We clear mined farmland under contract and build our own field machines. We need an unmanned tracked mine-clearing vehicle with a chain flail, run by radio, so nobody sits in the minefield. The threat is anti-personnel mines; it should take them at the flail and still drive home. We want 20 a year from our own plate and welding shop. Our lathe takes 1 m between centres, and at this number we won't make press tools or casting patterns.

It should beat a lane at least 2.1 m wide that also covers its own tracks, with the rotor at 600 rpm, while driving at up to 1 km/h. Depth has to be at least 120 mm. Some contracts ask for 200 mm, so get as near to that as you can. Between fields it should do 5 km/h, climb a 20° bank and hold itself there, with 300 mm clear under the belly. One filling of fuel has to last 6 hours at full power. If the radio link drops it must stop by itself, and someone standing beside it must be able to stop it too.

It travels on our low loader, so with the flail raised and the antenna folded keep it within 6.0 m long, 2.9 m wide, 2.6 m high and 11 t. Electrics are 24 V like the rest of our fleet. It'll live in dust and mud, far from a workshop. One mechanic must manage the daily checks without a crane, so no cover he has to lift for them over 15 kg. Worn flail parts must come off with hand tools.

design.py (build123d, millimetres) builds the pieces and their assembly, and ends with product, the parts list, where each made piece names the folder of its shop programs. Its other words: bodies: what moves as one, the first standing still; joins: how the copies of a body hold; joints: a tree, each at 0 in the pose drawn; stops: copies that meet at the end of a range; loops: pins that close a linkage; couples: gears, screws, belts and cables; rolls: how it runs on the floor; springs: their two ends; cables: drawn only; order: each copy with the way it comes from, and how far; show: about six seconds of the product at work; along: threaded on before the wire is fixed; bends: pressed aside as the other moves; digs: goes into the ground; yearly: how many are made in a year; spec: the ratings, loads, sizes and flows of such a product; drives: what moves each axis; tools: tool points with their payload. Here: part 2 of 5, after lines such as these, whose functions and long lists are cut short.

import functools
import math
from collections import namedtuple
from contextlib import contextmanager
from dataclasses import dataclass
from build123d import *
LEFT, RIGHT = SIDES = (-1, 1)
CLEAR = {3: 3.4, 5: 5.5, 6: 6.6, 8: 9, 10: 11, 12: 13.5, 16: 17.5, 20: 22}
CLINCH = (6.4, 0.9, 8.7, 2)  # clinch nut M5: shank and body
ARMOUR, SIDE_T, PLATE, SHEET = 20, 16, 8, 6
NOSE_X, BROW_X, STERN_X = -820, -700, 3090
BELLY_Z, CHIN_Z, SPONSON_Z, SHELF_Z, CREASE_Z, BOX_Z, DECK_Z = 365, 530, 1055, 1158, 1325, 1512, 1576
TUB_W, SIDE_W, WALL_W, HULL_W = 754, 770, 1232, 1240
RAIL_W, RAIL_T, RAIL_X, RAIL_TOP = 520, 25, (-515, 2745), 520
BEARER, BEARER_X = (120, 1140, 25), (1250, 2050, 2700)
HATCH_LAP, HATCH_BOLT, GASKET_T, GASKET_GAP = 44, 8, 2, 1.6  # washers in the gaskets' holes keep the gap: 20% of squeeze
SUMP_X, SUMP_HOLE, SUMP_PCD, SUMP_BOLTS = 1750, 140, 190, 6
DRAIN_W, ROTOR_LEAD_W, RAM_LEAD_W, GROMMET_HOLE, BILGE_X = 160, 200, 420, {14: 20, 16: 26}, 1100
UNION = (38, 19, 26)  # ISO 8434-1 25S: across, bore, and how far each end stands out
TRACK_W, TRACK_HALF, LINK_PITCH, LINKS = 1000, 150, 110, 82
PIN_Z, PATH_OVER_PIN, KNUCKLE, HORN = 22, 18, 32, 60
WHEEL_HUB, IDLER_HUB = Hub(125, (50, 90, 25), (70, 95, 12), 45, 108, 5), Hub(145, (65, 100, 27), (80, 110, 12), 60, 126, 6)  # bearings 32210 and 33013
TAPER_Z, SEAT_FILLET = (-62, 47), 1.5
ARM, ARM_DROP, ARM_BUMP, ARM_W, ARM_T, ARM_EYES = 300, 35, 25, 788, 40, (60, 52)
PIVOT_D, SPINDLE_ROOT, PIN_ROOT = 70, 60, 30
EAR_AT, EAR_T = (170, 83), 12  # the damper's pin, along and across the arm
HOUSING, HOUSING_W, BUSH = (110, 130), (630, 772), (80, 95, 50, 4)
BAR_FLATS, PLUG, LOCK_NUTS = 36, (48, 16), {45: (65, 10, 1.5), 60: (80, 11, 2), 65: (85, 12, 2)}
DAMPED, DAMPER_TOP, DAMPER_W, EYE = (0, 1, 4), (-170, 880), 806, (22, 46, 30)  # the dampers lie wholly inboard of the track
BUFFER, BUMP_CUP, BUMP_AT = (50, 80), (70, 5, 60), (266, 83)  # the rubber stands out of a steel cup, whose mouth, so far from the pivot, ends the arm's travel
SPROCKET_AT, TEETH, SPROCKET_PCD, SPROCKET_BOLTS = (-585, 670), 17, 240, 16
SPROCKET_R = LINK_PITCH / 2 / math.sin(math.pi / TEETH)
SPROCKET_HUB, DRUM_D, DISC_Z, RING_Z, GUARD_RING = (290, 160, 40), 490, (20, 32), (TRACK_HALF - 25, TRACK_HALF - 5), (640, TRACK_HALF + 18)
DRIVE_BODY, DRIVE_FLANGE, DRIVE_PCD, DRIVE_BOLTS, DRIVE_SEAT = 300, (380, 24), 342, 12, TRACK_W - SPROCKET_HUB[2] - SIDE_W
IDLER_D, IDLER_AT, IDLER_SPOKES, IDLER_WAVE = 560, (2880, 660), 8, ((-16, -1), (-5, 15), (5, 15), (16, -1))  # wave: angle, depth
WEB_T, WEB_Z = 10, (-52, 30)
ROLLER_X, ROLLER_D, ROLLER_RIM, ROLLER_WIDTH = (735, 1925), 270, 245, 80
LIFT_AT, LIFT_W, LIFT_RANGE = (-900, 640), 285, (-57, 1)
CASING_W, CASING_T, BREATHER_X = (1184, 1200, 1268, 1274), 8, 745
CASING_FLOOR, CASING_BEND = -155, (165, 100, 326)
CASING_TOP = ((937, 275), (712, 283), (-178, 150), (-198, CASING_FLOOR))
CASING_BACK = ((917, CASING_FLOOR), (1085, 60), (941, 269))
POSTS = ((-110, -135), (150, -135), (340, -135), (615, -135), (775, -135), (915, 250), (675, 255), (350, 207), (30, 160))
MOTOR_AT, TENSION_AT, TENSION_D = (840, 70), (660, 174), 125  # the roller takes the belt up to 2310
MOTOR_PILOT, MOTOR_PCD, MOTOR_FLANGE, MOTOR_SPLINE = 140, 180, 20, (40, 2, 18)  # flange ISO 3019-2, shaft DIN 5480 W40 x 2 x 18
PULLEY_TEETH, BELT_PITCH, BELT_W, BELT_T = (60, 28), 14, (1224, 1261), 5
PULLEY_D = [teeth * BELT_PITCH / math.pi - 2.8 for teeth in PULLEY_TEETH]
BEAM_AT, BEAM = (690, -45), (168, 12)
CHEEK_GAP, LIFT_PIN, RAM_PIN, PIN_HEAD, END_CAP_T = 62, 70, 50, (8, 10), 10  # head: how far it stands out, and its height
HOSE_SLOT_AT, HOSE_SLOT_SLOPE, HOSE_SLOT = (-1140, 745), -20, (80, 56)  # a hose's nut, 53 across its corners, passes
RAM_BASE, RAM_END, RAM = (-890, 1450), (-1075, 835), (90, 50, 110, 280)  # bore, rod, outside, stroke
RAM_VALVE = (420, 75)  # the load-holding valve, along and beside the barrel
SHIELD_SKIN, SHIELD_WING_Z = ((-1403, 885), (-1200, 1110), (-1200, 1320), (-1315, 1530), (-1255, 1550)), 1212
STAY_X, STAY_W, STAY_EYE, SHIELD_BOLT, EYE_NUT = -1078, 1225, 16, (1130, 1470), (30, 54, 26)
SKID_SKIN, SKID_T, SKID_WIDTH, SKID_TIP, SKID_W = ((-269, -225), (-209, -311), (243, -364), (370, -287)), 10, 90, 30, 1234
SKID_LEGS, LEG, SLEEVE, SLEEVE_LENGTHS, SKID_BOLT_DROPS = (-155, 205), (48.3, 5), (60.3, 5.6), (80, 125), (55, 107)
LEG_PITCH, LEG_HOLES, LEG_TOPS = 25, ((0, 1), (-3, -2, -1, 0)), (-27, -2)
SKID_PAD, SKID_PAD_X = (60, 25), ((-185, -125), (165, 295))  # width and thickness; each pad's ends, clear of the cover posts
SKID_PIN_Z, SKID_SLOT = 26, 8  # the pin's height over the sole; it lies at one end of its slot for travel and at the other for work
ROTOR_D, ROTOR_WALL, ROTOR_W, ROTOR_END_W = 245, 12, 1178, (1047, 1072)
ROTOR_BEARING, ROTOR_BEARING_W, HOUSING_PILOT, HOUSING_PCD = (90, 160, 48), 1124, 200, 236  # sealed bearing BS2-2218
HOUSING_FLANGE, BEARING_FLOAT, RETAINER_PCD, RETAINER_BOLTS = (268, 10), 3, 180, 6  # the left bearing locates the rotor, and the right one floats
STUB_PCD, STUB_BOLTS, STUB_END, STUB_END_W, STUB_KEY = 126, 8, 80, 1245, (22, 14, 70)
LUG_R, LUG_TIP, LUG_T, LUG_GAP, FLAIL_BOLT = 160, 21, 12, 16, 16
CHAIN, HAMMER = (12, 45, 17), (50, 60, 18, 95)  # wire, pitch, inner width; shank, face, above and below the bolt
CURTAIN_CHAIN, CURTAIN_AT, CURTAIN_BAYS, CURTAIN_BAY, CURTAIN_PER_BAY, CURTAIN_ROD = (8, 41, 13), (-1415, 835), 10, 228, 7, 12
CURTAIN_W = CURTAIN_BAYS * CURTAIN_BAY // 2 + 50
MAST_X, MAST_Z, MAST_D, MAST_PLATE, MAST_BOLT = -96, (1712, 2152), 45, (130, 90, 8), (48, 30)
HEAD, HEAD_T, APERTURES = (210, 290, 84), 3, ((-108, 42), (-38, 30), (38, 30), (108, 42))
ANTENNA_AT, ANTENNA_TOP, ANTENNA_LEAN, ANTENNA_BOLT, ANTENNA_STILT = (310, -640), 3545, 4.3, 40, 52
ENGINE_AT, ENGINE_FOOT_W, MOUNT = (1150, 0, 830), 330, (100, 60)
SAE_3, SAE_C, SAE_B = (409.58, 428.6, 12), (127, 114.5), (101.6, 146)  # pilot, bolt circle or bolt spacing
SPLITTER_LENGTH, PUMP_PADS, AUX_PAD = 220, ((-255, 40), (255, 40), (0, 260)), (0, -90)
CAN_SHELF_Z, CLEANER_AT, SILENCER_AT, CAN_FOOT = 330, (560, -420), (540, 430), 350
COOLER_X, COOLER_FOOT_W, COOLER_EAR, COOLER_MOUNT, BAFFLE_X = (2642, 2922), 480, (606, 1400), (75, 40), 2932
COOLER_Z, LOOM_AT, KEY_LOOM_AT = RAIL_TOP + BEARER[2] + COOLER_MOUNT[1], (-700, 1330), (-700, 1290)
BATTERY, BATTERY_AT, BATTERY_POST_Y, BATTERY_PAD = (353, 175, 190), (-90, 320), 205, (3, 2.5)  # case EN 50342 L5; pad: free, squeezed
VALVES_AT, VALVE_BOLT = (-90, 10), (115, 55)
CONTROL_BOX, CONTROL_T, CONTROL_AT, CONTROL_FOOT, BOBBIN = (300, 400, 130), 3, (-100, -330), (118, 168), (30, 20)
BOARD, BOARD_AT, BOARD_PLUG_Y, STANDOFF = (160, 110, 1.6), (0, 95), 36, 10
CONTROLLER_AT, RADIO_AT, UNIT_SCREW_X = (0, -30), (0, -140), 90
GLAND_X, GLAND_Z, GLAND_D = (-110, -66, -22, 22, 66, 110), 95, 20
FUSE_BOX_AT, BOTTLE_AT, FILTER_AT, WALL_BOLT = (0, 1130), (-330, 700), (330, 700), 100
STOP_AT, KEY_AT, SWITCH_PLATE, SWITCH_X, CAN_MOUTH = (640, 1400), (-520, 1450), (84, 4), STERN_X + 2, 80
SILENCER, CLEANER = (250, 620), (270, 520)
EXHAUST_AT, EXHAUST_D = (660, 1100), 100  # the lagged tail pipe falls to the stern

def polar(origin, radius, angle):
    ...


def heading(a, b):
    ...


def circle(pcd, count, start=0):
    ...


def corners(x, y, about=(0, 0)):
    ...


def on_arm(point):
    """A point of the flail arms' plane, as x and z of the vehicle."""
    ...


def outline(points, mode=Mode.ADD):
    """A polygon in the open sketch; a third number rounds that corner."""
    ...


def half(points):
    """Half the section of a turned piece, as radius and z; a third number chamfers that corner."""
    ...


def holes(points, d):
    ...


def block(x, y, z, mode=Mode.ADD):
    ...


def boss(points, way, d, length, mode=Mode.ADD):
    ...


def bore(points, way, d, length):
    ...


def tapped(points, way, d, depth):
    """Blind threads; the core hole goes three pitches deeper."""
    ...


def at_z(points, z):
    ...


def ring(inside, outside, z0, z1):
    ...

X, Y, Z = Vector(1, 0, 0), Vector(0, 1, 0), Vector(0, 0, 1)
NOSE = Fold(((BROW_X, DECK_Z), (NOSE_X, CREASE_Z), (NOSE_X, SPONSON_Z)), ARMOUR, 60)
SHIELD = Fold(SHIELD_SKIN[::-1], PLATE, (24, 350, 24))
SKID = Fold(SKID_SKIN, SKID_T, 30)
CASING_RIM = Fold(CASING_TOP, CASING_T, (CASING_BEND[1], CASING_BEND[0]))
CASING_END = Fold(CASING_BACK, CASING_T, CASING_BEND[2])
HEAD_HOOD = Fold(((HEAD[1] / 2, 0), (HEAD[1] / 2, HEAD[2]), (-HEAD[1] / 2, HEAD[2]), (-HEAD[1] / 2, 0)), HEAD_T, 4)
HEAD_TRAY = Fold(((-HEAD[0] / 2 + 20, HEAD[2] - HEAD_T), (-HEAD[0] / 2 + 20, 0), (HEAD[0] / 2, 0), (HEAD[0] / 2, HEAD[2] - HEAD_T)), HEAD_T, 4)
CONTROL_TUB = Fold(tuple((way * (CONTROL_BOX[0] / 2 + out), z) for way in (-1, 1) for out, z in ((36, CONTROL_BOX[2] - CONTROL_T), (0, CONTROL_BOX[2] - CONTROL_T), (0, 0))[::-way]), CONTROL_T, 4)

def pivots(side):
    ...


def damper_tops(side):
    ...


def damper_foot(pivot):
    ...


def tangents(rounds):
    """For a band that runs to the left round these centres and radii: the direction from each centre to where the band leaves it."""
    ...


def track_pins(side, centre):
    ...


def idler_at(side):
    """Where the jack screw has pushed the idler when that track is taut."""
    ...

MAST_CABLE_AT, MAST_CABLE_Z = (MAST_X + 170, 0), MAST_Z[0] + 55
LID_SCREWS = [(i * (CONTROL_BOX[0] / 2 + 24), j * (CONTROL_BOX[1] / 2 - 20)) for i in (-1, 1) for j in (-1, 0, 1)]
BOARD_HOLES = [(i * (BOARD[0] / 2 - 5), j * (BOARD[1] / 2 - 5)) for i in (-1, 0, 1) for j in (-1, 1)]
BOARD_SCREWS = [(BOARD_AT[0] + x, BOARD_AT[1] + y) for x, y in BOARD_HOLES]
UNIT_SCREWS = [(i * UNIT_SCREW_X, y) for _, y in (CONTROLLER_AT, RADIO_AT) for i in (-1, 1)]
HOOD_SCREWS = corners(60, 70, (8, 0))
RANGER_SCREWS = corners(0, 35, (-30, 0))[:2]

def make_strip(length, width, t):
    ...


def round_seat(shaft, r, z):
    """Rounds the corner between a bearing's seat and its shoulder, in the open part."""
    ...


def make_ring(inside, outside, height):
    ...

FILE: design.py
def make_idler_rib():
    """Drawn as radius and height over the web."""
    r = IDLER_D / 2 - PLATE - 0.2
    with BuildPart() as rib:
        with BuildSketch():
            outline([(r - 65, 0), (r, 0), (r, 50), (r - 12, 50), (r - 65, 10)])
        extrude(amount=WEB_T / 2, both=True)
    return rib.part


def make_roller_rim():
    return make_ring(ROLLER_RIM - 2 * SHEET, ROLLER_RIM, ROLLER_WIDTH)


def make_roller_web():
    return make_ring(WHEEL_HUB.d + 0.4, ROLLER_RIM - 2 * SHEET - 0.4, WEB_T)


def make_eye_pin(root, shoulder):
    """Carries the eye of a damper, from z = 0 up; its root is welded in a plate whose face lies at shoulder"""
    r, top = EYE[0] / 2 - 0.05, EYE[2] + 0.5
    with BuildPart() as pin:
        revolve(half([(0, shoulder - root), (PIN_ROOT / 2 - 0.05, shoulder - root, 1), (PIN_ROOT / 2 - 0.05, shoulder), (19, shoulder), (19, 0), (r, 0), (r, top, 0.5), (0, top)]))
        tapped([(0, 0, top)], -Z, 10, 20)
    return pin.part


EYE_W = DAMPER_W - EYE[2] / 2 - 0.25


def make_arm_pin():
    return make_eye_pin(EAR_T - 3, ARM_W - EYE_W)


def make_hull_pin():
    return make_eye_pin(SIDE_T + 7, SIDE_W - EYE_W)


BUMP_REACH = ARM_W + ARM_T / 2 - SIDE_W


def make_bump_pad():
    with BuildPart() as pad:
        with BuildSketch():
            outline([(-62, 0), (62, 0), (38, 78, 20), (-38, 78, 20)])
            holes([(0, BUMP_REACH)], 12)
        extrude(amount=SIDE_T)
    return pad.part


def make_bump_gusset():
    with BuildPart() as gusset:
        with BuildSketch():
            outline([(0, 0), (72, 0), (72, 10), (12, 60), (0, 60)])
        extrude(amount=SIDE_T)
    return gusset.part


def make_sprocket_hub():
    d, inside, z = SPROCKET_HUB
    with BuildPart() as hub:
        revolve(half([(inside / 2, -z, 1), (d / 2 - 5, -z, 1), (d / 2 - 5, -DISC_Z[0]), (d / 2, -DISC_Z[0]), (d / 2, DISC_Z[0]), (d / 2 - 5, DISC_Z[0]), (d / 2 - 5, z, 1), (inside / 2, z, 1)]))
        bore(at_z(circle(SPROCKET_PCD, SPROCKET_BOLTS), -z), Z, CLEAR[16], 2 * z)
    return hub.part


def make_sprocket_disc():
    with BuildPart() as disc:
        with BuildSketch():
            Circle(DRUM_D / 2 + 8)
            holes([(0, 0)], SPROCKET_HUB[0] - 9.6)
            with PolarLocations(190, 6):
                RectangleRounded(62, 108, 16, mode=Mode.SUBTRACT)
        extrude(amount=DISC_Z[1] - DISC_Z[0])
    return disc.part


def make_sprocket_drum():
    return make_ring(DRUM_D - 2 * PLATE, DRUM_D, GUARD_RING[1] - DISC_Z[1])


def make_tooth_ring():
    seat = KNUCKLE / 2 + 1
    with BuildPart() as teeth:
        with BuildSketch():
            Circle(SPROCKET_R + 13)
            holes([(0, 0)], DRUM_D + 0.4)
            with PolarLocations(SPROCKET_R + 1, TEETH):
                Circle(seat, mode=Mode.SUBTRACT)
                flanks = [polar((0, 0), seat, way * 125) for way in (1, -1)]
                outline([*flanks, polar(flanks[1], 45, -35), polar(flanks[0], 45, 35)], Mode.SUBTRACT)
        extrude(amount=RING_Z[1] - RING_Z[0])
    return teeth.part


def make_guard_ring():
    with BuildPart() as guard:
        with BuildSketch():
            Circle(GUARD_RING[0] / 2)
            holes([(0, 0)], DRUM_D - 2 * PLATE)
            holes(circle(GUARD_RING[0] - 40, 3 * TEETH), 18)
            with PolarLocations(DRUM_D / 2 + 24, TEETH):
                SlotOverall(62, 20, rotation=90, mode=Mode.SUBTRACT)
        extrude(amount=PLATE)
    return guard.part


# ================================================================ flail

def casing_outline():
    with BuildSketch() as shape:
        with BuildLine():
            for a, b in zip(CASING_RIM.trace(), CASING_END.trace()[::-1]):
                Line(a, b)
        make_face()
    return shape.sketch


def make_arm_plate():
    with BuildPart() as plate:
        with BuildSketch():
            add(casing_outline())
            holes([(0, 0)], HOUSING_PILOT + 0.3)
            holes(circle(HOUSING_PCD, 8, 22.5), 12)
            holes([TENSION_AT], 16)
            with Locations(MOTOR_AT):
                Circle(MOTOR_PILOT / 2 + 0.15, mode=Mode.SUBTRACT)
                holes(circle(MOTOR_PCD, 4), 12)
        extrude(amount=CASING_W[1] - CASING_W[0])
    return plate.part


def make_arm_cover():
    with BuildPart() as cover:
        with BuildSketch():
            add(casing_outline())
            holes(POSTS, CLEAR[8] + 1)
        extrude(amount=CASING_W[3] - CASING_W[2])
    return cover.part


CASING_DEPTH = CASING_W[2] - CASING_W[1]


def breather_seat():
    """On the casing's top, in the arms' plane."""
    slope = heading(*CASING_TOP[:2])
    (x, z), (out_x, out_z) = polar(CASING_TOP[0], CASING_TOP[0][0] - BREATHER_X, slope), polar((0, 0), 1, slope - 90)
    return Plane((x, 0, z), x_dir=Y, z_dir=(out_x, 0, out_z))


def make_casing_rim():
    seat = breather_seat()
    with BuildPart() as rim:
        extrude(CASING_RIM.section(), CASING_DEPTH / 2, both=True)
        bore([seat.origin], -seat.z_dir, GLAND_D, CASING_T)
    return rim.part


def make_casing_end():
    with BuildPart() as end:
        extrude(CASING_END.section(), CASING_DEPTH / 2, both=True)
    return end.part


CASING_FLOOR_X = (CASING_TOP[-1][0] + CASING_T + 0.6, CASING_BACK[0][0] - CASING_T + 1.5)


def make_casing_floor():
    return make_strip(CASING_FLOOR_X[1] - CASING_FLOOR_X[0], CASING_DEPTH, CASING_T)


def make_skid_pad(k):
    """Inside the casing, over a skid sleeve. It is welded to the floor and the arm plate, and leads the leg's load into the plate"""
    front, rear = SKID_PAD_X[k]
    return make_strip(rear - front, *SKID_PAD)


def make_post(d, length, thread):
    """Welded on by its foot, tapped in its top"""
    with BuildPart() as post:
        Cylinder(d / 2, length, align=(Align.CENTER, Align.CENTER, Align.MIN))
        tapped([(0, 0, length)], -Z, thread, 2 * thread)
    return post.part


def make_cover_post():
    return make_post(20, CASING_DEPTH, 8)


def make_tube(d, wall, length):
    return make_ring(d - 2 * wall, d, length)


def make_cross_beam():
    with BuildPart() as beam:
        revolve(ring(BEAM[0] - 2 * BEAM[1], BEAM[0], -CASING_W[0], CASING_W[0]))
        bore([(0, 0, 0)], X, 8, BEAM[0])  # vent
    return beam.part


def make_lift_cheek():
    """Lift arm and shield rib in one"""
    back, beam = SHIELD.legs(PLATE), on_arm(BEAM_AT)
    with BuildPart() as cheek:
        with BuildSketch():
            outline([back[-1][1], SHIELD.corner(3, PLATE), back[-2][0], (back[-2][0][0] + 30, back[-2][0][1]), (RAM_END[0] - 45, RAM_END[1] + 150, 80),
                     polar(LIFT_AT, 68, 40), polar(LIFT_AT, 68, 245), polar(beam, 140, 225) + (60,)])
            with Locations(LIFT_AT):
                Circle(68)
            holes([beam], BEAM[0] + 0.4)
            holes([LIFT_AT], LIFT_PIN + 0.3)
            holes([RAM_END], RAM_PIN + 0.3)
            with Locations(polar(HOSE_SLOT_AT, HOSE_SLOT[0] / 2, HOSE_SLOT_SLOPE)):
                SlotCenterToCenter(*HOSE_SLOT, rotation=HOSE_SLOT_SLOPE, mode=Mode.SUBTRACT)
        extrude(amount=ARMOUR)
    return cheek.part


LIFT_LUG_T, LIFT_EYE = CHEEK_GAP - 12, 66


def make_lift_lug():
    """Origin on the lift axis"""
    reach = NOSE_X - LIFT_AT[0]
    with BuildPart() as lug:
        with BuildSketch():
            Circle(LIFT_EYE)
            outline([polar((0, 0), LIFT_EYE, 130), polar((0, 0), LIFT_EYE, 270), (reach, -LIFT_EYE), (reach, 152)])
            holes([(0, 0)], BUSH[0])
        extrude(amount=LIFT_LUG_T)
        tapped([(-LIFT_EYE, 0, LIFT_LUG_T / 2)], X, 8, 12)
        bore([(0, 0, LIFT_LUG_T / 2)], -X, 6.8, LIFT_EYE)  # grease, between the two bushes
    return lug.part


def make_ram_lug():
    a, b = NOSE.legs()[0]
    with BuildPart() as lug:
        with BuildSketch():
            with Locations(RAM_BASE):
                Circle(52)
            outline([polar(RAM_BASE, 52, 105), polar(RAM_BASE, 52, 235), polar(b, 6, heading(b, a)), polar(a, 50, heading(a, b))])
            holes([RAM_BASE], RAM_PIN + 0.3)
        extrude(amount=ARMOUR)
    return lug.part


PIN_GRIP, PIN_KEEPER = CHEEK_GAP + 2 * ARMOUR, (16, 50)


def make_frame_pin(d):
    """z = 0 under the head. A cap and a bolt keep it in, and a keeper beside the head's flat keeps it from turning"""
    head, high = d / 2 + PIN_HEAD[0], PIN_HEAD[1]
    with BuildPart() as pin:
        revolve(half([(0, -PIN_GRIP - 0.5), (d / 2 - 0.04, -PIN_GRIP - 0.5, 1.5), (d / 2 - 0.04, 0), (head, 0), (head, high, 1.5), (0, high)]))
        tapped([(0, 0, -PIN_GRIP - 0.5)], Z, 12, 24)
        block((-head, -d / 2 - 1), (-head, head), (0, high), Mode.SUBTRACT)
    return pin.part


def make_pin_keeper():
    return make_strip(*PIN_KEEPER, PIN_HEAD[1])


def make_end_cap(d):
    return make_ring(CLEAR[12], d, END_CAP_T)


def on_shield(y, z):
    """A place on the shield's upper slope, whose z looks forward."""
    low, high = SHIELD_SKIN[2:4]
    return Pos(low[0] + (high[0] - low[0]) * (z - low[1]) / (high[1] - low[1]), y, z) * Rot(0, -heading(low, high), 0)


def make_shield():
    with BuildPart() as shield:
        extrude(SHIELD.section(), HULL_W, both=True)
        for side in SIDES:
            block((-1500, -1100), (side * CASING_W[0], side * HULL_W), (800, SHIELD_WING_Z), Mode.SUBTRACT)
            with Locations(on_shield(side * SHIELD_BOLT[0], SHIELD_BOLT[1])):
                Hole(CLEAR[12] / 2, PLATE)
    return shield.part


def casing_top(x):
    """The height of the casing's long top face."""
    a, b = (on_arm(point) for point in CASING_TOP[1:3])
    return a[1] + (b[1] - a[1]) * (x - a[0]) / (b[0] - a[0])


def make_shield_foot():
    """Ties the shield's wing to the casing."""
    x = SHIELD_SKIN[1][0] + PLATE
    with BuildPart() as foot:
        with BuildSketch():
            outline([(x, casing_top(x)), (x + 30, casing_top(x + 30)), (x + 30, SHIELD_WING_Z + 18, 5), (x, SHIELD_WING_Z + 18)])
        extrude(amount=ARMOUR)
    return foot.part


def make_stay_eye():
    """Stands on y = 0."""
    with BuildPart() as stay_eye:
        with BuildSketch():
            outline([(-18, 0), (18, 0), (10, STAY_EYE + 12, 8), (-10, STAY_EYE + 12, 8)])
            holes([(0, STAY_EYE)], 10)
        extrude(amount=5, both=True)
    return stay_eye.part


def make_curtain_hanger():
    """Origin on the curtain rod; it is welded under the shield's lower edge."""
    a, b = ((x - CURTAIN_AT[0], z - CURTAIN_AT[1]) for x, z in SHIELD.legs(PLATE)[-1][::-1])
    with BuildPart() as hanger:
        with BuildSketch():
            Circle(16)
            outline([polar((0, 0), 16, 160), polar((0, 0), 16, -35), polar(a, 70, heading(a, b)), a])
            holes([(0, 0)], CURTAIN_ROD + 1)
        extrude(amount=SHEET)
    return hanger.part


def make_curtain_rod():  # M12 at both ends
    with BuildPart() as rod:
        Cylinder(CURTAIN_ROD / 2, 2 * CURTAIN_W, align=(Align.CENTER, Align.CENTER, Align.MIN))
    return rod.part


def make_skid():
    toe, _, heel = SKID.legs()
    with BuildPart() as skid:
        extrude(SKID.section(), SKID_WIDTH / 2, both=True)
        for root, tip in (toe[::-1], heel):  # both ends taper to a blunt tip
            (x, z), length = polar((0, 0), 1, heading(root, tip)), math.dist(root, tip)
            with BuildSketch(Plane((root[0], 0, root[1]), x_dir=(x, 0, z), z_dir=(-z, 0, x))):
                for side in SIDES:
                    outline([(25, side * SKID_WIDTH / 2), (length, side * SKID_WIDTH / 2), (length, side * SKID_TIP / 2)])
            extrude(amount=SKID_T, both=True, mode=Mode.SUBTRACT)
    return skid.part


def make_skid_lug():
    """Stands on y = 0."""
    with BuildPart() as lug:
        with BuildSketch():
            outline([(-24, 0), (24, 0), (18, SKID_PIN_Z + 15, 12), (-18, SKID_PIN_Z + 15, 12)])
            with Locations((0, SKID_PIN_Z)):
                SlotCenterToCenter(SKID_SLOT, 12.5, mode=Mode.SUBTRACT)
        extrude(amount=SHEET)
    return lug.part


def make_skid_sleeve(k):
    """Hangs from z = 0."""
    d, wall = SLEEVE
    with BuildPart() as sleeve:
        revolve(ring(d - 2 * wall, d, -SLEEVE_LENGTHS[k], 0))
        bore([(0, -d / 2, -SKID_BOLT_DROPS[k])], Y, 12.5, d)
    return sleeve.part


SKID_SLOPE = heading(*SKID_SKIN[1:3])


def leg_holes(k):
    """Their heights under the casing; the last takes the pin in the skid."""
    (x, z), _ = SKID.legs(SKID_T + SKID_PIN_Z)[1]
    return [*(-SKID_BOLT_DROPS[k] - n * LEG_PITCH for n in LEG_HOLES[k]), round(z + (SKID_LEGS[k] - x) * math.tan(math.radians(SKID_SLOPE)) - CASING_FLOOR, 1)]


def leg_ends(k):
    return leg_holes(k)[-1] - 16, LEG_TOPS[k]


def make_skid_leg(k):
    """z = 0 under the casing."""
    with BuildPart() as leg:
        revolve(ring(LEG[0] - 2 * LEG[1], LEG[0], *leg_ends(k)))
        bore([(0, -LEG[0] / 2, z) for z in leg_holes(k)], Y, 12.5, LEG[0])
    return leg.part


def make_rotor_tube():  # the welded rotor is balanced to G16; the weights that are welded inside its mouths are left off
    with BuildPart() as tube:
        revolve(ring(ROTOR_D - 2 * ROTOR_WALL, ROTOR_D, -ROTOR_W, ROTOR_W))
    return tube.part


def make_rotor_collar():  # its hole is cut to suit the measured tube
    return make_ring(ROTOR_D + 0.4, 280, PLATE)


def make_rotor_end(stock=0):
    """z = 0 on its outer face. Its rim is turned to suit the measured tube, in which a jig centres it; face and pilot have stock on them, and are cut in line with the other end once all is welded"""
    t, r = ROTOR_END_W[1] - ROTOR_END_W[0], ROTOR_D / 2 - ROTOR_WALL - 0.2
    pad = [(STUB_END, 0), (STUB_END, stock)] if stock else []
    with BuildPart() as end:
        revolve(half([(STUB_END / 2 - stock, -t), (r, -t, 1), (r, 0), *pad, (STUB_END / 2 - stock, stock, 1)]))
        bore(at_z(circle(STUB_PCD, STUB_BOLTS), 0), -Z, 12, t)
    return end.part


STUB_Z = [w - ROTOR_END_W[1] for w in (ROTOR_BEARING_W, ROTOR_BEARING_W + ROTOR_BEARING[2], STUB_END_W)]  # shoulder, end of the bearing seat, end
KEYWAY_DEPTH, KEYWAY_LENGTH, KEY_PROUD = 9, STUB_KEY[2] + STUB_KEY[0], 0.8  # the key reaches to 0.2 from the end cap
KEYWAY_Z = STUB_Z[2] + KEY_PROUD - STUB_KEY[2] + KEYWAY_LENGTH / 2


def make_rotor_stub():
    """z = 0 on the rotor's end"""
    (shoulder, seat, end), r = STUB_Z, (ROTOR_BEARING[0] + 0.04) / 2  # n6
    with BuildPart() as stub:
        revolve(half([(0, -12), (STUB_END / 2 - 0.03, -12, 1), (STUB_END / 2 - 0.03, 0), (74, 0), (74, 20, 1), (52, 20), (52, shoulder, 1), (r, shoulder),
                      (r, seat - 1, 1), (STUB_END / 2, seat - 1), (STUB_END / 2, end, 1), (0, end)]))
        round_seat(stub, r, shoulder)
        bore(at_z(circle(STUB_PCD, STUB_BOLTS), 0), Z, CLEAR[12], 20)
        tapped([(0, 0, end)], -Z, 12, 24)
        with BuildSketch(Plane.YZ.offset(STUB_END / 2 - KEYWAY_DEPTH)):  # keyway for DIN 6885 AB 22 x 14, open at the end
            with Locations((0, KEYWAY_Z)):
                SlotOverall(KEYWAY_LENGTH, STUB_KEY[0], rotation=90)
        extrude(amount=10, mode=Mode.SUBTRACT)
    return stub.part


def make_bearing_housing(locating=False):
    """z = 0 under its flange, on the arm plate"""
    floor, r, (flange, t) = ROTOR_BEARING_W - CASING_W[1] - (0 if locating else BEARING_FLOAT), (ROTOR_BEARING[1] + 0.02) / 2, HOUSING_FLANGE  # H7
    with BuildPart() as housing:
        revolve(half([(53, floor - 12), (HOUSING_PILOT / 2, floor - 12, 2), (HOUSING_PILOT / 2, 0), (flange / 2, 0), (flange / 2, t, 1), (r, t, 1), (r, floor), (72, floor), (72, floor - 3), (53, floor - 3)]))
        bore(at_z(circle(HOUSING_PCD, 8, 22.5), 0), Z, CLEAR[12], t)
        if locating:
            tapped(at_z(circle(RETAINER_PCD, RETAINER_BOLTS, 30), t), -Z, 8, 14)
    return housing.part


def make_bearing_retainer():
    """z = 0 on the locating housing; it leaves the outer ring 0.1 of play"""
    reach, r = ROTOR_BEARING_W + ROTOR_BEARING[2] + 0.1 - CASING_W[1] - HOUSING_FLANGE[1], ROTOR_BEARING[1] / 2 - 0.1
    with BuildPart() as retainer:
        revolve(half([(72, reach), (r, reach, 1), (r, 0), (HOUSING_PILOT / 2, 0), (HOUSING_PILOT / 2, SHEET, 1), (72, SHEET)]))
        bore(at_z(circle(RETAINER_PCD, RETAINER_BOLTS, 30), 0), Z, CLEAR[8], SHEET)
    return retainer.part


def make_rotor_lug():
    """Origin on the rotor axis; it points along +x."""
    with BuildPart() as lug:
        with BuildSketch():
            flanks = [polar((LUG_R, 0), LUG_TIP, way * 60) for way in (1, -1)]
            outline([*flanks, polar(flanks[1], 75, -150), polar(flanks[0], 75, 150)])
            with Locations((LUG_R, 0)):
                Circle(LUG_TIP)
            holes([(0, 0)], ROTOR_D)
            holes([(LUG_R, 0)], FLAIL_BOLT + 0.5)
        extrude(amount=LUG_T)
    return lug.part


HAMMER_FLATS, HAMMER_SLOT, HAMMER_DEPTHS = 40, 14, (24, 17)  # depths under the bolt: of the slot, of the flats


def make_hammer():
    """Origin on its bolt, which lies along y; the face is at -z."""
    shank, face, above, below = HAMMER
    with BuildPart() as hammer:
        revolve(half([(0, -below), (face / 2, -below, 3), (face / 2, -below + 14), (shank / 2, -below + 30), (shank / 2, above, 4), (0, above)]))
        with BuildSketch(Plane.YZ):
            RectangleRounded(HAMMER_SLOT, 2 * HAMMER_DEPTHS[0], 1)
            with Locations(*((side * (HAMMER_FLATS / 2 + 10), 3) for side in SIDES)):
                RectangleRounded(20, 2 * (HAMMER_DEPTHS[1] + 3), 1)
        extrude(amount=face, both=True, mode=Mode.SUBTRACT)
        bore([(0, -face, 0)], Y, FLAIL_BOLT + 0.5, 2 * face)
    return hammer.part


# ================================================================ masts and control box

def make_mast_leg():
    return make_tube(30, 3, MAST_Z[0] - DECK_Z - GASKET_GAP - SHEET)


def make_mast_plate(tap=False):
    with BuildPart() as plate:
        with BuildSketch():
            RectangleRounded(*MAST_PLATE[:2], 10)
            holes([(0, 0)], 30)
            holes(corners(*MAST_BOLT), 8 if tap else CLEAR[8])
        extrude(amount=MAST_PLATE[2])
    return plate.part


def make_mast_tube():
    foot = MAST_Z[0] + 2 * MAST_PLATE[2]
    with BuildPart() as tube:
        revolve(ring(MAST_D - 6, MAST_D, 0, MAST_Z[1] - foot))
        bore([(0, 0, MAST_CABLE_Z - foot)], X, GROMMET_HOLE[14], MAST_D)
    return tube.part


def make_mast_gusset():
    with BuildPart() as gusset:
        with BuildSketch():
            outline([(0, 0), (34, 0), (34, -5), (5, -36), (0, -36)])
        extrude(amount=4)
    return gusset.part


def make_head_tray():
    with BuildPart() as tray:
        extrude(HEAD_TRAY.section(), HEAD[1] / 2 - HEAD_T - 4, both=True)
        bore([(0, 0, 0)], Z, GROMMET_HOLE[14], HEAD_T)
        bore(at_z(corners(*MAST_BOLT), 0), Z, CLEAR[8], HEAD_T)
        for y, d in APERTURES:
            bore([(HEAD_TRAY.skin[0][0], y, HEAD[2] / 2 + 2)], X, d, HEAD_T)
    return tray.part


def make_head_hood():
    """Its length lies along x."""
    with BuildPart() as hood:
        extrude(HEAD_HOOD.section(), HEAD[0] / 2, both=True)
        bore([(y, -x, HEAD[2]) for x, y in HOOD_SCREWS + RANGER_SCREWS], -Z, CLEAR[5], HEAD_T)
        bore([(0, 30, HEAD[2])], -Z, 14, HEAD_T)
    return hood.part


def make_head_post():
    return make_post(12, HEAD[2] - 2 * HEAD_T, 5)


def make_antenna_stilt():
    return make_tube(22, 6, ANTENNA_STILT)


def make_control_tub():
    with BuildPart() as tub:
        extrude(CONTROL_TUB.section(), CONTROL_BOX[1] / 2, both=True)
        bore(at_z(corners(*CONTROL_FOOT), 0), Z, CLEAR[8], CONTROL_T)
        bore(at_z(BOARD_SCREWS, 0), Z, 4.2, CONTROL_T)
        bore(at_z(UNIT_SCREWS, 0), Z, CLINCH[0], CONTROL_T)
        bore(at_z(LID_SCREWS, CONTROL_BOX[2]), -Z, CLINCH[0], CONTROL_T)
    return tub.part


def make_control_end():
    x = CONTROL_BOX[0] / 2 - CONTROL_T
    with BuildPart() as end:
        with BuildSketch():
            outline([(-x, CONTROL_T, 4), (x, CONTROL_T, 4), (x, CONTROL_BOX[2]), (-x, CONTROL_BOX[2])])
            holes([(x, GLAND_Z) for x in GLAND_X], GLAND_D + 0.4)
        extrude(amount=CONTROL_T)
    return end.part


def make_control_lid(t=CONTROL_T, hole=CLEAR[5] + 0.5):
    with BuildPart() as lid:
        with BuildSketch():
            RectangleRounded(2 * CONTROL_TUB.skin[-1][0], CONTROL_BOX[1], 6)
            holes(LID_SCREWS, hole)
        extrude(amount=t)
    return lid.part


def make_driver_board():
    with BuildPart() as board:
        with BuildSketch():
            Rectangle(*BOARD[:2])
            holes(BOARD_HOLES, 3.2)
        extrude(amount=BOARD[2])
    return board.part


def make_battery_clamp():
    with BuildPart() as clamp:
        with BuildSketch():
            RectangleRounded(50, 2 * BATTERY_POST_Y + 36, 8)
            holes([(0, side * BATTERY_POST_Y) for side in SIDES], CLEAR[8])
        extrude(amount=PLATE)
    return clamp.part


def make_battery_post():
    return make_post(20, BATTERY[2] + BATTERY_PAD[1], 8)


def make_battery_pad():
    return make_strip(50, 2 * BATTERY[1], BATTERY_PAD[0])


def make_battery_frame():
    with BuildPart() as frame:
        with BuildSketch():
            RectangleRounded(BATTERY[0] + 30, 2 * BATTERY[1] + 30, 10)
            Rectangle(BATTERY[0] + 0.6, 2 * BATTERY[1] + 0.6, mode=Mode.SUBTRACT)
        extrude(amount=12)
    return frame.part


# ================================================================ bought: standard parts

HEXAGON = {3: (5.5, 2, 2.4), 5: (8, 3.5, 4.7), 8: (13, 5.3, 6.8), 10: (16, 6.4, 8.4), 12: (18, 7.5, 10.8), 16: (24, 10, 14.8), 20: (30, 12.5, 10)}  # across flats, head, nut (M20: thin)


def make_bolt(d, length):
    with BuildPart() as bolt:
        with BuildSketch():
            RegularPolygon(HEXAGON[d][0] / 2, 6, major_radius=False)
        extrude(amount=HEXAGON[d][1])
        boss([(0, 0, 0)], -Z, d, length)
    return bolt.part


def make_cap_screw(d, length):
    with BuildPart() as screw:
        head = {3: 5.5, 5: 8.5}.get(d, 1.5 * d) / 2
        revolve(half([(0, -length), (d / 2, -length), (d / 2, 0), (head, 0), (head, d, 0.1 * d), (0, d)]))
        with BuildSketch(Plane.XY.offset(d)):
            RegularPolygon(0.41 * d, 6, major_radius=False)
        extrude(amount=-0.55 * d, mode=Mode.SUBTRACT)
    return screw.part


def make_button_screw(d, length):
    with BuildPart() as screw:
        revolve(half([(0, -length), (d / 2, -length), (d / 2, 0), (0.875 * d, 0), (0.875 * d, 0.08 * d), (0.7 * d, 0.36 * d), (0.35 * d, 0.55 * d), (0, 0.55 * d)]))
        with BuildSketch(Plane.XY.offset(0.55 * d)):
            RegularPolygon(0.3 * d, 6, major_radius=False)
        extrude(amount=-0.32 * d, mode=Mode.SUBTRACT)
    return screw.part


def make_flange_bolt(d, length):
    with BuildPart() as bolt:
        add(make_bolt(d, length))
        boss([(0, 0, 0)], Z, 2.25 * d, 0.15 * d)
    return bolt.part


SHOULDER_THREAD, FLANGE_NUT = (12, 18), (26, 13)  # thread and its length; flange and height


def make_shoulder_screw():
    (d, length), grip = SHOULDER_THREAD, HAMMER_FLATS
    with BuildPart() as screw:
        revolve(half([(0, -grip - length), (d / 2, -grip - length), (d / 2, -grip), (FLAIL_BOLT / 2, -grip), (FLAIL_BOLT / 2, 0), (12, 0), (12, 11), (0, 11)]))
        with BuildSketch(Plane.XY.offset(11)):
            RegularPolygon(4, 6, major_radius=False)
        extrude(amount=-6, mode=Mode.SUBTRACT)
    return screw.part


def make_flange_nut():
    d = SHOULDER_THREAD[0]
    with BuildPart() as nut:
        with BuildSketch():
            RegularPolygon(HEXAGON[d][0] / 2, 6, major_radius=False)
        extrude(amount=FLANGE_NUT[1])
        boss([(0, 0, 0)], Z, FLANGE_NUT[0], 2)
        bore([(0, 0, 0)], Z, d, FLANGE_NUT[1])
    return nut.part

def make_eye_nut():
    inside, outside, z = EYE_NUT
    with BuildPart() as nut:
        with BuildSketch(Plane.XZ), Locations((0, z)):
            Circle(outside / 2)
            Circle(inside / 2, mode=Mode.SUBTRACT)
        extrude(amount=6, both=True)
        boss([(0, 0, 0)], Z, inside, 10)
        bore([(0, 0, 0)], -Z, outside, 5)
        bore([(0, 0, 0)], Z, 12, z)
    return nut.part


def make_nut(d, insert=False):
    with BuildPart() as nut:
        with BuildSketch():
            RegularPolygon(HEXAGON[d][0] / 2, 6, major_radius=False)
        extrude(amount=HEXAGON[d][2])
        if insert:
            boss([(0, 0, HEXAGON[d][2])], Z, 1.36 * d, 0.3 * d)
        bore([(0, 0, 0)], Z, d, 2 * d)
    return nut.part


def make_clinch_nut():
    shank, deep, body, high = CLINCH
    with BuildPart() as nut:
        revolve(half([(2.5, -deep), (shank / 2, -deep), (shank / 2, 0), (body / 2, 0), (body / 2, high), (2.5, high)]))
    return nut.part


def make_nipple():
    with BuildPart() as nipple:
        revolve(half([(0, -8), (4, -8), (4, 0), (2.4, 0), (2.4, 6), (3.3, 8), (2.4, 10), (0, 10)]))
        with BuildSketch():
            RegularPolygon(4.5, 6, major_radius=False)
        extrude(amount=3)
    return nipple.part


def make_drain_plug():
    with BuildPart() as plug:
        boss([(0, 0, 0)], -Z, GLAND_D, 10)
        with BuildSketch():
            RegularPolygon(5, 6, major_radius=False)
        extrude(amount=-5, mode=Mode.SUBTRACT)
    return plug.part


def make_breather():
    with BuildPart() as breather:
        revolve(half([(0, -CASING_T), (GLAND_D / 2, -CASING_T), (GLAND_D / 2, 0), (9, 0), (9, 20), (17, 20), (17, 34, 3), (0, 34)]))
        with BuildSketch():
            RegularPolygon(12, 6, major_radius=False)
        extrude(amount=7)
    return breather.part


def make_union():
    """z = 0 on the outside of its wall."""
    d, inside, proud = UNION
    with BuildPart() as union:
        revolve(ring(inside, d, -ARMOUR - proud, proud))
    return union.part


def make_gland():
    with BuildPart() as gland:
        with BuildSketch():
            RegularPolygon(12, 6, major_radius=False)
        extrude(amount=5)
        revolve(half([(0, -10), (GLAND_D / 2, -10), (GLAND_D / 2, 0), (11.5, 0), (11.5, 26, 3), (0, 26)]))
        bore([(0, 0, -10)], Z, 12, 36)
    return gland.part


def make_lock_nut(d):
    outside, height, _ = LOCK_NUTS[d]
    with BuildPart() as nut:
        with BuildSketch():
            Circle(outside / 2)
            holes([(0, 0)], d)
            with PolarLocations(outside / 2, 4):
                Rectangle(5, 6, mode=Mode.SUBTRACT)
        extrude(amount=height)
    return nut.part


def make_screw_plug():
    with BuildPart() as plug:
        revolve(half([(0, -PLUG[1]), (PLUG[0] / 2, -PLUG[1]), (PLUG[0] / 2, 0), (PLUG[0] / 2 + 3.5, 0), (PLUG[0] / 2 + 3.5, 5), (0, 5)]))
        with BuildSketch(Plane.XY.offset(5)):
            RegularPolygon(12, 6, major_radius=False)
        extrude(amount=-10, mode=Mode.SUBTRACT)
    return plug.part


def make_taper_ring(hub, cone):
    """z = 0 on the cone's back face."""
    r, outer, width = hub.bearing[0] / 2, hub.bearing[1] / 2, hub.bearing[2]
    race = [(outer - 5, 5), (outer - 11, width)]
    with BuildPart() as part:
        revolve(half([(r, width), (r, 0, SEAT_FILLET), (outer - 9, 0), *race] if cone else [(outer, width), (outer, 5), *((x + 0.1, z) for x, z in race)]))
    return part.part


def make_rotor_bearing_ring(inner):
    d, outside, width = ROTOR_BEARING
    race = [(62, 0), (66, width / 2), (62, width)]
    with BuildPart() as part:
        revolve(half([(d / 2, width), (d / 2, 0, 2), *race] if inner else [(outside / 2, width), (outside / 2, 0), *((r + 0.1, z) for r, z in race)]))
    return part.part


def make_key(width, height, length):
    """Its floor on x = 0, its square end on z = 0."""
    with BuildPart() as key:
        with BuildSketch(Plane.YZ):
            SlotOverall(2 * length, width, rotation=90)
            Rectangle(width, length, align=(Align.CENTER, Align.MIN), mode=Mode.SUBTRACT)
        extrude(amount=height)
    return key.part


def chain_links(size, count):
    """Links of a round steel chain that hangs along -z from the centre of its first bow, every other one turned."""
    wire, pitch, inner = size
    bow = (inner + wire) / 2
    with BuildPart() as link:
        with BuildLine(Plane.XZ) as path:
            CenterArc((0, 0), bow, 0, 180)
            Line((-bow, 0), (-bow, inner - pitch))
            CenterArc((0, inner - pitch), bow, 180, 180)
            Line((bow, inner - pitch), (bow, 0))
        with BuildSketch():
            with Locations((bow, 0)):
                RegularPolygon(wire / 2, 6, rotation=30)
        sweep(path=path.wire())
    return [Pos(0, 0, -k * pitch) * Rot(0, 0, 90 * k) * link.part for k in range(count)]


def make_chain_link():
    with BuildPart() as link:
        add(chain_links(CHAIN, 1))
    return link.part


def make_curtain_chain():
    wire, pitch, inner = CURTAIN_CHAIN
    with BuildPart() as chain:
        add([Pos(0, 0, -1.6 * k) * link for k, link in enumerate(chain_links(CURTAIN_CHAIN, 5))])
    return chain.part


# ================================================================ bought: units

def make_track(side):
    """Single-pin steel track with hollow guide horns; y = 0 on its centre line."""
    pins, r = track_pins(side, idler_at(side)), KNUCKLE / 2
    with BuildPart() as link:
        block((r + 1, LINK_PITCH - r - 1), (-RING_Z[0] + 3, RING_Z[0] - 3), (-12, PATH_OVER_PIN))
        for x, lanes in ((0, ((-30, 30), (92, TRACK_HALF), (-TRACK_HALF, -92))), (LINK_PITCH, ((31, 91), (-91, -31)))):
            for y0, y1 in lanes:
                boss([(x, y0, 0)], Y, KNUCKLE, y1 - y0)
                block((x + (2 if x == 0 else -2), LINK_PITCH / 2), (max(y0, 3 - RING_Z[0]), min(y1, RING_Z[0] - 3)), (-11, PATH_OVER_PIN))
        boss([(0, -TRACK_HALF - 2, 0)], Y, 16, 2 * TRACK_HALF + 4)
        for x, y in (((20, 50), (-120, -46)), ((20, 50), (46, 120)), ((20, 50), (-36, 36)), ((60, 90), (-100, -6)), ((60, 90), (6, 100))):
            block(x, y, (-PIN_Z, -12))
        with BuildSketch(Plane.XZ):
            outline([(30, PATH_OVER_PIN), (80, PATH_OVER_PIN), (74, PATH_OVER_PIN + HORN, 14), (36, PATH_OVER_PIN + HORN, 14)])
            outline([(43, PATH_OVER_PIN), (67, PATH_OVER_PIN), (64, PATH_OVER_PIN + HORN - 12, 6), (46, PATH_OVER_PIN + HORN - 12, 6)], Mode.SUBTRACT)
        extrude(amount=14, both=True)
    with BuildPart() as track:
        add([Pos(a[0], 0, a[1]) * Rot(0, -heading(a, b), 0) * link.part for a, b in zip(pins, pins[1:])], clean=False)
    return track.part


def make_travel_drive():
    """Piston motor, brake and planetary gears; z = 0 on the hull side"""
    r, (flange, t) = DRIVE_BODY / 2, DRIVE_FLANGE
    with BuildPart() as drive:
        revolve(half([(0, -440), (85, -440, 10), (85, -250), (r - 8, -230), (r - 8, -20), (r, -20), (r, 0), (flange / 2, 0), (flange / 2, t, 2), (135, t), (125, DRIVE_SEAT - 34, 4), (65.1, DRIVE_SEAT - 34),
                      (65.1, 40), (90, 40), (90, -120), (0, -120)]))
        block((-70, 70), (-95, 95), (-440, -370))
        bore(at_z(circle(DRIVE_PCD, DRIVE_BOLTS, 15), 0), Z, CLEAR[16], t)
    return drive.part


def make_drive_output():
    seat = DRIVE_SEAT
    with BuildPart() as output:
        revolve(half([(0, -100), (89.5, -100), (89.5, 39.7), (65, 39.7), (65, seat - 33.5), (140, seat - 33.5), (140, seat), (SPROCKET_HUB[1] / 2 - 0.03, seat),
                      (SPROCKET_HUB[1] / 2 - 0.03, seat + 82, 2), (56, seat + 82), (56, seat + 90, 3), (0, seat + 90)]))
        bore(at_z(circle(SPROCKET_PCD, SPROCKET_BOLTS), seat), -Z, 16, 28)
        with BuildSketch(Plane.XY.offset(seat + 90)), PolarLocations(44, 6):  # the screws of its end cover
            RegularPolygon(5, 6, major_radius=False)
        extrude(amount=4)
    return output.part


def eye(size, neck, length):
    """A rod end on the origin, its pin along y, with a neck along +z."""
    boss([(0, -size[2] / 2, 0)], Y, size[1], size[2])
    boss([(0, 0, 0)], Z, neck, length)
    bore([(0, -size[2], 0)], Y, size[0], 2 * size[2])


def make_barrel(size, neck, start, outside, room, inside, rod):
    """The barrel of a ram or damper, with the room in which its piston runs."""
    with BuildPart() as barrel:
        eye(size, neck, start)
        revolve(half([(0, start), (outside / 2, start, 5), (outside / 2, room[1] + 0.35 * outside, 4), (rod / 2 + 0.05, room[1] + 0.35 * outside), (rod / 2 + 0.05, room[1]),
                      (inside / 2, room[1]), (inside / 2, room[0]), (0, room[0])]))
    return barrel.part


def make_piston_rod(size, rod, length, inside, piston):
    with BuildPart() as part:
        eye(size, rod, length)
        boss([(0, 0, length - piston)], Z, inside - 0.1, piston)
    return part.part


DAMPER_LENGTH, DAMPER_PISTON = math.dist(damper_foot(pivots(LEFT)[0]), damper_tops(LEFT)[0]), 270
DAMPER_STROKE = (-95, 35)  # the arm meets its steel stop at -80; the damper's own buffer ends the rebound
RAM_LENGTH, RAM_EYE, RAM_ROOM = math.dist(RAM_BASE, RAM_END), (RAM_PIN, 96, CHEEK_GAP - 2), 120


def make_damper_body():
    return make_barrel(EYE, 24, 50, 60, (DAMPER_PISTON + DAMPER_STROKE[0], DAMPER_PISTON + 20 + DAMPER_STROKE[1]), 46, 22)


def make_damper_rod():
    return make_piston_rod(EYE, 22, DAMPER_LENGTH - DAMPER_PISTON, 46, 20)


def make_ram_barrel():
    along, beside = RAM_VALVE
    with BuildPart() as barrel:
        add(make_barrel(RAM_EYE, 54, 95, RAM[2], (RAM_ROOM, RAM_ROOM + RAM[3] + 50), RAM[0], RAM[1]))
        block((-beside - 22, 3 - RAM[2] / 2), (-RAM[2] / 2, RAM[2] / 2), (along - 40, along + 40))
    return barrel.part


def make_ram_rod():
    return make_piston_rod(RAM_EYE, RAM[1], RAM_LENGTH - RAM_ROOM - 8, RAM[0], 50)


def make_bump_buffer():
    """Hangs from z = 0 by its stud."""
    with BuildPart() as buffer:
        revolve(half([(0, -BUFFER[1]), (BUFFER[0] / 2, -BUFFER[1], 6), (BUFFER[0] / 2, 0), (6, 0), (6, SIDE_T - 1), (0, SIDE_T - 1)]))
    return buffer.part


def make_mount(size, d, stud):
    """Rubber mount: a stud below z = 0, a thread in its top."""
    with BuildPart() as mount:
        revolve(half([(0, -stud), (d / 2, -stud), (d / 2, 0), (size[0] / 2, 0), (size[0] / 2, size[1]), (d / 2, size[1]), (d / 2, size[1] * 0.5), (0, size[1] * 0.5)]))
    return mount.part


MOTOR_SHOULDER, MOTOR_END, MOTOR_SEAT, MOTOR_BACK = 1, STUB_END_W - CASING_W[1], CASING_W[0] - CASING_W[1], -270  # from the arm plate's outer face


def make_rotor_motor():
    """Piston motor, bolted to the arm plate's inner face"""
    with BuildPart() as motor:
        with BuildSketch(Plane.XY.offset(MOTOR_SEAT)):
            RectangleRounded(162, 162, 18, rotation=45)
            holes(circle(MOTOR_PCD, 4), CLEAR[12])
        extrude(amount=-MOTOR_FLANGE)
        revolve(half([(0, MOTOR_BACK), (68, MOTOR_BACK, 8), (68, MOTOR_SEAT), (MOTOR_PILOT / 2, MOTOR_SEAT), (MOTOR_PILOT / 2, -3, 1), (0, -3)]))
        bore([(0, 0, 0)], -Z, 50.1, 40)
        bore([(0, 0, -20)], -Z, 90.4, 100.4)
    return motor.part


def spline(play=0):
    d, module, teeth = MOTOR_SPLINE
    with BuildSketch() as section:
        outline([polar((0, 0), r + play, (k + share) * 360 / teeth) for k in range(teeth)
                 for r, share in ((d / 2 - 1.1 * module, -0.34), (d / 2 - 0.1 * module, -0.16), (d / 2 - 0.1 * module, 0.16), (d / 2 - 1.1 * module, 0.34))])
    return Pos(0, 0, MOTOR_SHOULDER) * section.sketch


def make_rotor_motor_shaft():
    with BuildPart() as shaft:
        revolve(half([(0, -120.2), (45, -120.2), (45, -20.2), (25, -20.2), (25, MOTOR_SHOULDER), (0, MOTOR_SHOULDER)]))
        extrude(spline(), MOTOR_END - MOTOR_SHOULDER)
        bore([(0, 0, MOTOR_END)], -Z, 12, 28)
    return shaft.part


BELT_Z, PULLEY_FACE = [w - CASING_W[1] for w in BELT_W], MOTOR_END + 1  # each pulley stands proud of its shaft, so that the end cap clamps it


def make_rotor_pulley():
    """z = 0 on the arm plate. It bears on the inner ring of its bearing, and has no flanges, as the rotor may float. Teeth left off"""
    r, start, low, high = PULLEY_D[0] / 2, ROTOR_BEARING_W + ROTOR_BEARING[2] - CASING_W[1], BELT_Z[0] - BEARING_FLOAT, BELT_Z[1] + BEARING_FLOAT
    with BuildPart() as pulley:
        revolve(half([(STUB_END / 2, start), (54, start), (54, low + 7), (r - 14, low + 7), (r - 14, low), (r, low), (r, high), (r - 14, high), (r - 14, PULLEY_FACE), (STUB_END / 2, PULLEY_FACE)]))
        block((0, STUB_END / 2 + 5.4), (-STUB_KEY[0] / 2, STUB_KEY[0] / 2), (start, PULLEY_FACE), Mode.SUBTRACT)
    return pulley.part


def make_motor_pulley():
    """z = 0 on the arm plate. It bears on the shoulder of the motor's shaft. Teeth left off"""
    r, (low, high) = PULLEY_D[1] / 2, BELT_Z
    with BuildPart() as pulley:
        revolve(half([(0, MOTOR_SHOULDER), (32, MOTOR_SHOULDER), (32, low - 2.5), (r + 5, low - 2.5), (r + 5, low - 1), (r, low - 1), (r, high + 1), (r + 5, high + 1), (r + 5, high + 2.5),
                      (36, high + 2.5), (36, PULLEY_FACE), (0, PULLEY_FACE)]))
        extrude(spline(0.04), PULLEY_FACE - MOTOR_SHOULDER, mode=Mode.SUBTRACT)
    return pulley.part


def make_belt():
    with BuildPart() as belt:
        with BuildSketch():
            for grow, mode in ((BELT_T, Mode.ADD), (0, Mode.SUBTRACT)):
                rounds = [((0, 0), PULLEY_D[0] / 2 + grow), (MOTOR_AT, PULLEY_D[1] / 2 + grow), (TENSION_AT, grow - BELT_T - TENSION_D / 2)]
                with BuildLine():
                    runs = [Line(polar(*a, way), polar(*b, way)) for a, b, way in zip(rounds, rounds[1:] + rounds[:1], tangents(rounds))]
                    for a, b in zip(runs, runs[1:] + runs[:1]):
                        TangentArc(a @ 1, b @ 0, tangent=a % 1)
                make_face(mode=mode)
        extrude(amount=BELT_W[1] - BELT_W[0])
    return belt.part


TENSION_HUB = 54


def make_tension_hub():  # its eccentric, which sets the belt's tension, is drawn centred
    with BuildPart() as hub:
        revolve(half([(8.75, 0), (26, 0), (26, 21.7), (20, 21.7), (20, 46.3), (26, 46.3), (26, TENSION_HUB), (8.75, TENSION_HUB)]))
    return hub.part


def make_tension_roller():
    with BuildPart() as roller:
        revolve(half([(20.05, 22), (TENSION_D / 2, 22), (TENSION_D / 2, 62), (28, 62), (28, 46), (20.05, 46)]))
    return roller.part


ENGINE_FOOT_X, ENGINE_FOOT_Z = [x - ENGINE_AT[0] for x in BEARER_X[:2]], RAIL_TOP + BEARER[2] + MOUNT[1] - ENGINE_AT[2]


def make_engine():
    """Six-cylinder diesel; origin on the crank axis, in the face of its SAE 3 flywheel housing"""
    with BuildPart() as engine:
        boss([(0, 0, 0)], X, 452, 130)
        block((130, 980), (-165, 165), (-130, 330))
        block((170, 800), (-135, 135), (-275, -130))  # sump
        boss([(SUMP_X - ENGINE_AT[0], 0, -275)], -Z, 30, 14)  # drain plug
        block((140, 970), (-130, 130), (330, 450))  # head
        block((160, 950), (-95, 95), (450, 535))  # rocker cover
        block((200, 900), (-215, -130), (345, 440))  # inlet manifold
        boss([(190, 165, 400)], X, 84, 720)  # exhaust manifold
        boss([(420, 205, 490)], X, 150, 230)  # turbocharger
        boss([(830, -235, 130)], X, 150, 190)  # alternator
        boss([(130, -215, -60)], X, 116, 280)  # starter
        boss([(600, 215, -90)], Z, 110, 230)  # oil filter
        block((470, 730), (-205, -165), (20, 240))  # engine controller
        boss([(980, 0, 0), (980, 0, 250)], X, 190, 60)  # damper and water pump
        for x in ENGINE_FOOT_X:
            block((x - 50, x + 50), (-ENGINE_FOOT_W - 45, ENGINE_FOOT_W + 45), (ENGINE_FOOT_Z, ENGINE_FOOT_Z + 20))
            block((x - 50, x + 50), (-230, 230), (ENGINE_FOOT_Z, -120))
            bore([(x, side * ENGINE_FOOT_W, ENGINE_FOOT_Z) for side in SIDES], Z, CLEAR[16], 20)
        for x, y in (CLEANER_AT, SILENCER_AT):
            for way in (-1, 1):
                block((x + way * CAN_FOOT - 30, x + way * CAN_FOOT + 30), (0, y * 1.1), (CAN_SHELF_Z - 22, CAN_SHELF_Z))
                bore([(x + way * CAN_FOOT, y, CAN_SHELF_Z)], -Z, 12, 22)
        bore([(0, 0, 0)], X, SAE_3[0], 60)
        bore([(0, y, z) for y, z in circle(SAE_3[1], SAE_3[2], 15)], X, 10, 24)
    return engine.part


def can(d, length):
    """Air cleaner or silencer on its foot, in the open part."""
    block((-CAN_FOOT - 25, CAN_FOOT + 25), (-40, 40), (0, 10))
    block((-length / 3, length / 3), (-30, 30), (10, 30))
    boss([(-length / 2, 0, d / 2 + 15)], X, d, length)
    bore([(way * CAN_FOOT, 0, 0) for way in (-1, 1)], Z, CLEAR[12], 10)


def make_air_cleaner():
    d, length = CLEANER
    with BuildPart() as cleaner:
        can(d, length)
        boss([(length / 2 - CAN_MOUTH, 0, d / 2)], Z, 110, 210)
        bore([(length / 2 - CAN_MOUTH, 0, d)], Z, 104, 80)
    return cleaner.part


def make_silencer():
    d, length = SILENCER
    with BuildPart() as silencer:
        can(d, length)
        boss([(length / 2, 0, d / 2 + 15)], X, EXHAUST_D - 10, 20)
        bore([(length / 2 + 20, 0, d / 2 + 15)], -X, EXHAUST_D - 16, 60)
    return silencer.part


def pad_bolts(pad):
    return corners(SAE_C[1] / 2, SAE_C[1] / 2, pad) if pad in PUMP_PADS else [(pad[0] + way * SAE_B[1] / 2, pad[1]) for way in (-1, 1)]


def make_splitter():
    """Pump drive with its coupling; origin as the engine's. Three SAE C pads and one SAE B"""
    with BuildPart() as splitter:
        boss([(0, 0, 0)], -X, 452, 16)
        boss([(0, 0, 0)], X, SAE_3[0] - 0.1, 8)
        boss([(0, 0, 0)], -X, 380, 100)
        with BuildSketch(Plane.YZ.offset(-100)):
            outline([(-130, -200, 60), (130, -200, 60), (380, -40, 60), (380, 140, 60), (110, 380, 60), (-110, 380, 60), (-380, 140, 60), (-380, -40, 60)])
        extrude(amount=100 - SPLITTER_LENGTH)
        bore([(0, y, z) for y, z in circle(SAE_3[1], SAE_3[2], 15)], -X, CLEAR[10], 16)
        for pad in (*PUMP_PADS, AUX_PAD):
            bore([(-SPLITTER_LENGTH, *pad)], X, (SAE_B if pad == AUX_PAD else SAE_C)[0], 14)
            bore([(-SPLITTER_LENGTH, y, z) for y, z in pad_bolts(pad)], X, 12, 26)
    return splitter.part


def make_pump(pad, size, length):
    """z = 0 on its flange."""
    bolts = [(y - pad[0], z - pad[1]) for y, z in pad_bolts(pad)]
    with BuildPart() as pump:
        with BuildSketch():
            RectangleRounded(2 * bolts[-1][0] + 34, max(2 * bolts[-1][1] + 34, 120), 16)
            holes(bolts, CLEAR[12])
        extrude(amount=20)
        boss([(0, 0, 0)], -Z, (SAE_B if pad == AUX_PAD else SAE_C)[0] - 0.1, 10)
        boss([(0, 0, 20)], Z, 112, 60)
        with BuildSketch(Plane.XY.offset(80)):
            RectangleRounded(size, size - 30, 30)
        extrude(amount=length - 80)
        boss([(0, 0, length)], Z, size / 2.2, 30)
    return pump.part


def make_cooler():
    """Water and oil cores with two fans; origin under its middle"""
    x, ear_x, ear_z = (COOLER_X[1] - COOLER_X[0]) / 2, BAFFLE_X - COOLER_MOUNT[1] - sum(COOLER_X) / 2, COOLER_EAR[1] - COOLER_Z
    with BuildPart() as cooler:
        block((-x + 110, x), (-560, 560), (40, 900))
        block((-x, -x + 110), (-430, 430), (60, 880))
        block((-x, x), (-510, 510), (0, 12))
        block((-x + 110, x), (-500, 500), (12, 40))
        for side in SIDES:
            bore([(-x, side * 212, 470)], X, 400, 100)
            boss([(-x + 10, side * 212, 470)], X, 130, 90)
            with Locations(Plane((-x + 50, side * 212, 470), z_dir=X).location), PolarLocations(120, 7):
                Box(130, 70, 4, rotation=(30, 0, 0))
            bore([(BEARER_X[2] - sum(COOLER_X) / 2, side * COOLER_FOOT_W, 0)], Z, CLEAR[12], 12)
            block((ear_x - 12, ear_x), (side * 560, side * (COOLER_EAR[0] + 20)), (ear_z - 60, ear_z + 60))
            bore([(ear_x, side * COOLER_EAR[0], ear_z)], -X, CLEAR[12] + 1, 12)
    return cooler.part


def make_battery():
    x, y, z = BATTERY
    with BuildPart() as battery:
        block((-x / 2, x / 2), (-y / 2, y / 2), (0, z))
        boss([(way * 135, 0, z) for way in (-1, 1)], Z, 18, 20)
    return battery.part


def make_valve_block():
    with BuildPart() as valves:
        block((-VALVE_BOLT[0] - 15, VALVE_BOLT[0] + 15), (-VALVE_BOLT[1] - 15, VALVE_BOLT[1] + 15), (0, 15))
        block((-95, 95), (-70, 70), (15, 140))
        boss([(x, y, 140) for x in (-60, 0, 60) for y in (-35, 35)], Z, 42, 70)
        bore(at_z(corners(*VALVE_BOLT), 0), Z, CLEAR[8], 15)
    return valves.part


def make_wall_unit(d, height, round_body=True):
    """A unit on a bracket with two bolts; z = 0 on the wall, y up."""
    with BuildPart() as unit:
        block((-WALL_BOLT - 16, WALL_BOLT + 16), (-30, 30), (0, 6))
        if round_body:
            block((-30, 30), (-30, 30), (6, 30))
            boss([(0, -height / 2, d / 2 + 12)], Y, d, height)
            boss([(0, height / 2, d / 2 + 12)], Y, d / 2.5, 50)
        else:
            block((-d / 2, d / 2), (-height / 2, height / 2), (0, 80))
            boss([(0, 60, 80)], Z, 50, 25)
        bore([(way * WALL_BOLT, 0, 0) for way in (-1, 1)], Z, CLEAR[8], 6)
    return unit.part


def make_box_unit(width, height):
    """Vehicle controller or radio, on two lugs."""
    with BuildPart() as unit:
        block((-UNIT_SCREW_X - 8, UNIT_SCREW_X + 8), (-15, 15), (0, 4))
        block((-UNIT_SCREW_X + 12, UNIT_SCREW_X - 12), (-width / 2, width / 2), (0, height))
        block((-50, 50), (-12, 12), (height, height + 14))  # keyed socket
        bore([(way * UNIT_SCREW_X, 0, 0) for way in (-1, 1)], Z, CLEAR[5], 4)
    return unit.part


def make_grommet(hose, wall=ARMOUR):
    """z = 0 on the outside of its wall."""
    r = GROMMET_HOLE[hose] / 2
    with BuildPart() as grommet:
        revolve(half([(hose / 2, 3), (r + 3, 3), (r + 3, 0), (r, 0), (r, -wall), (r + 1.5, -wall), (r + 1.5, -wall - 3), (hose / 2, -wall - 3)]))
    return grommet.part
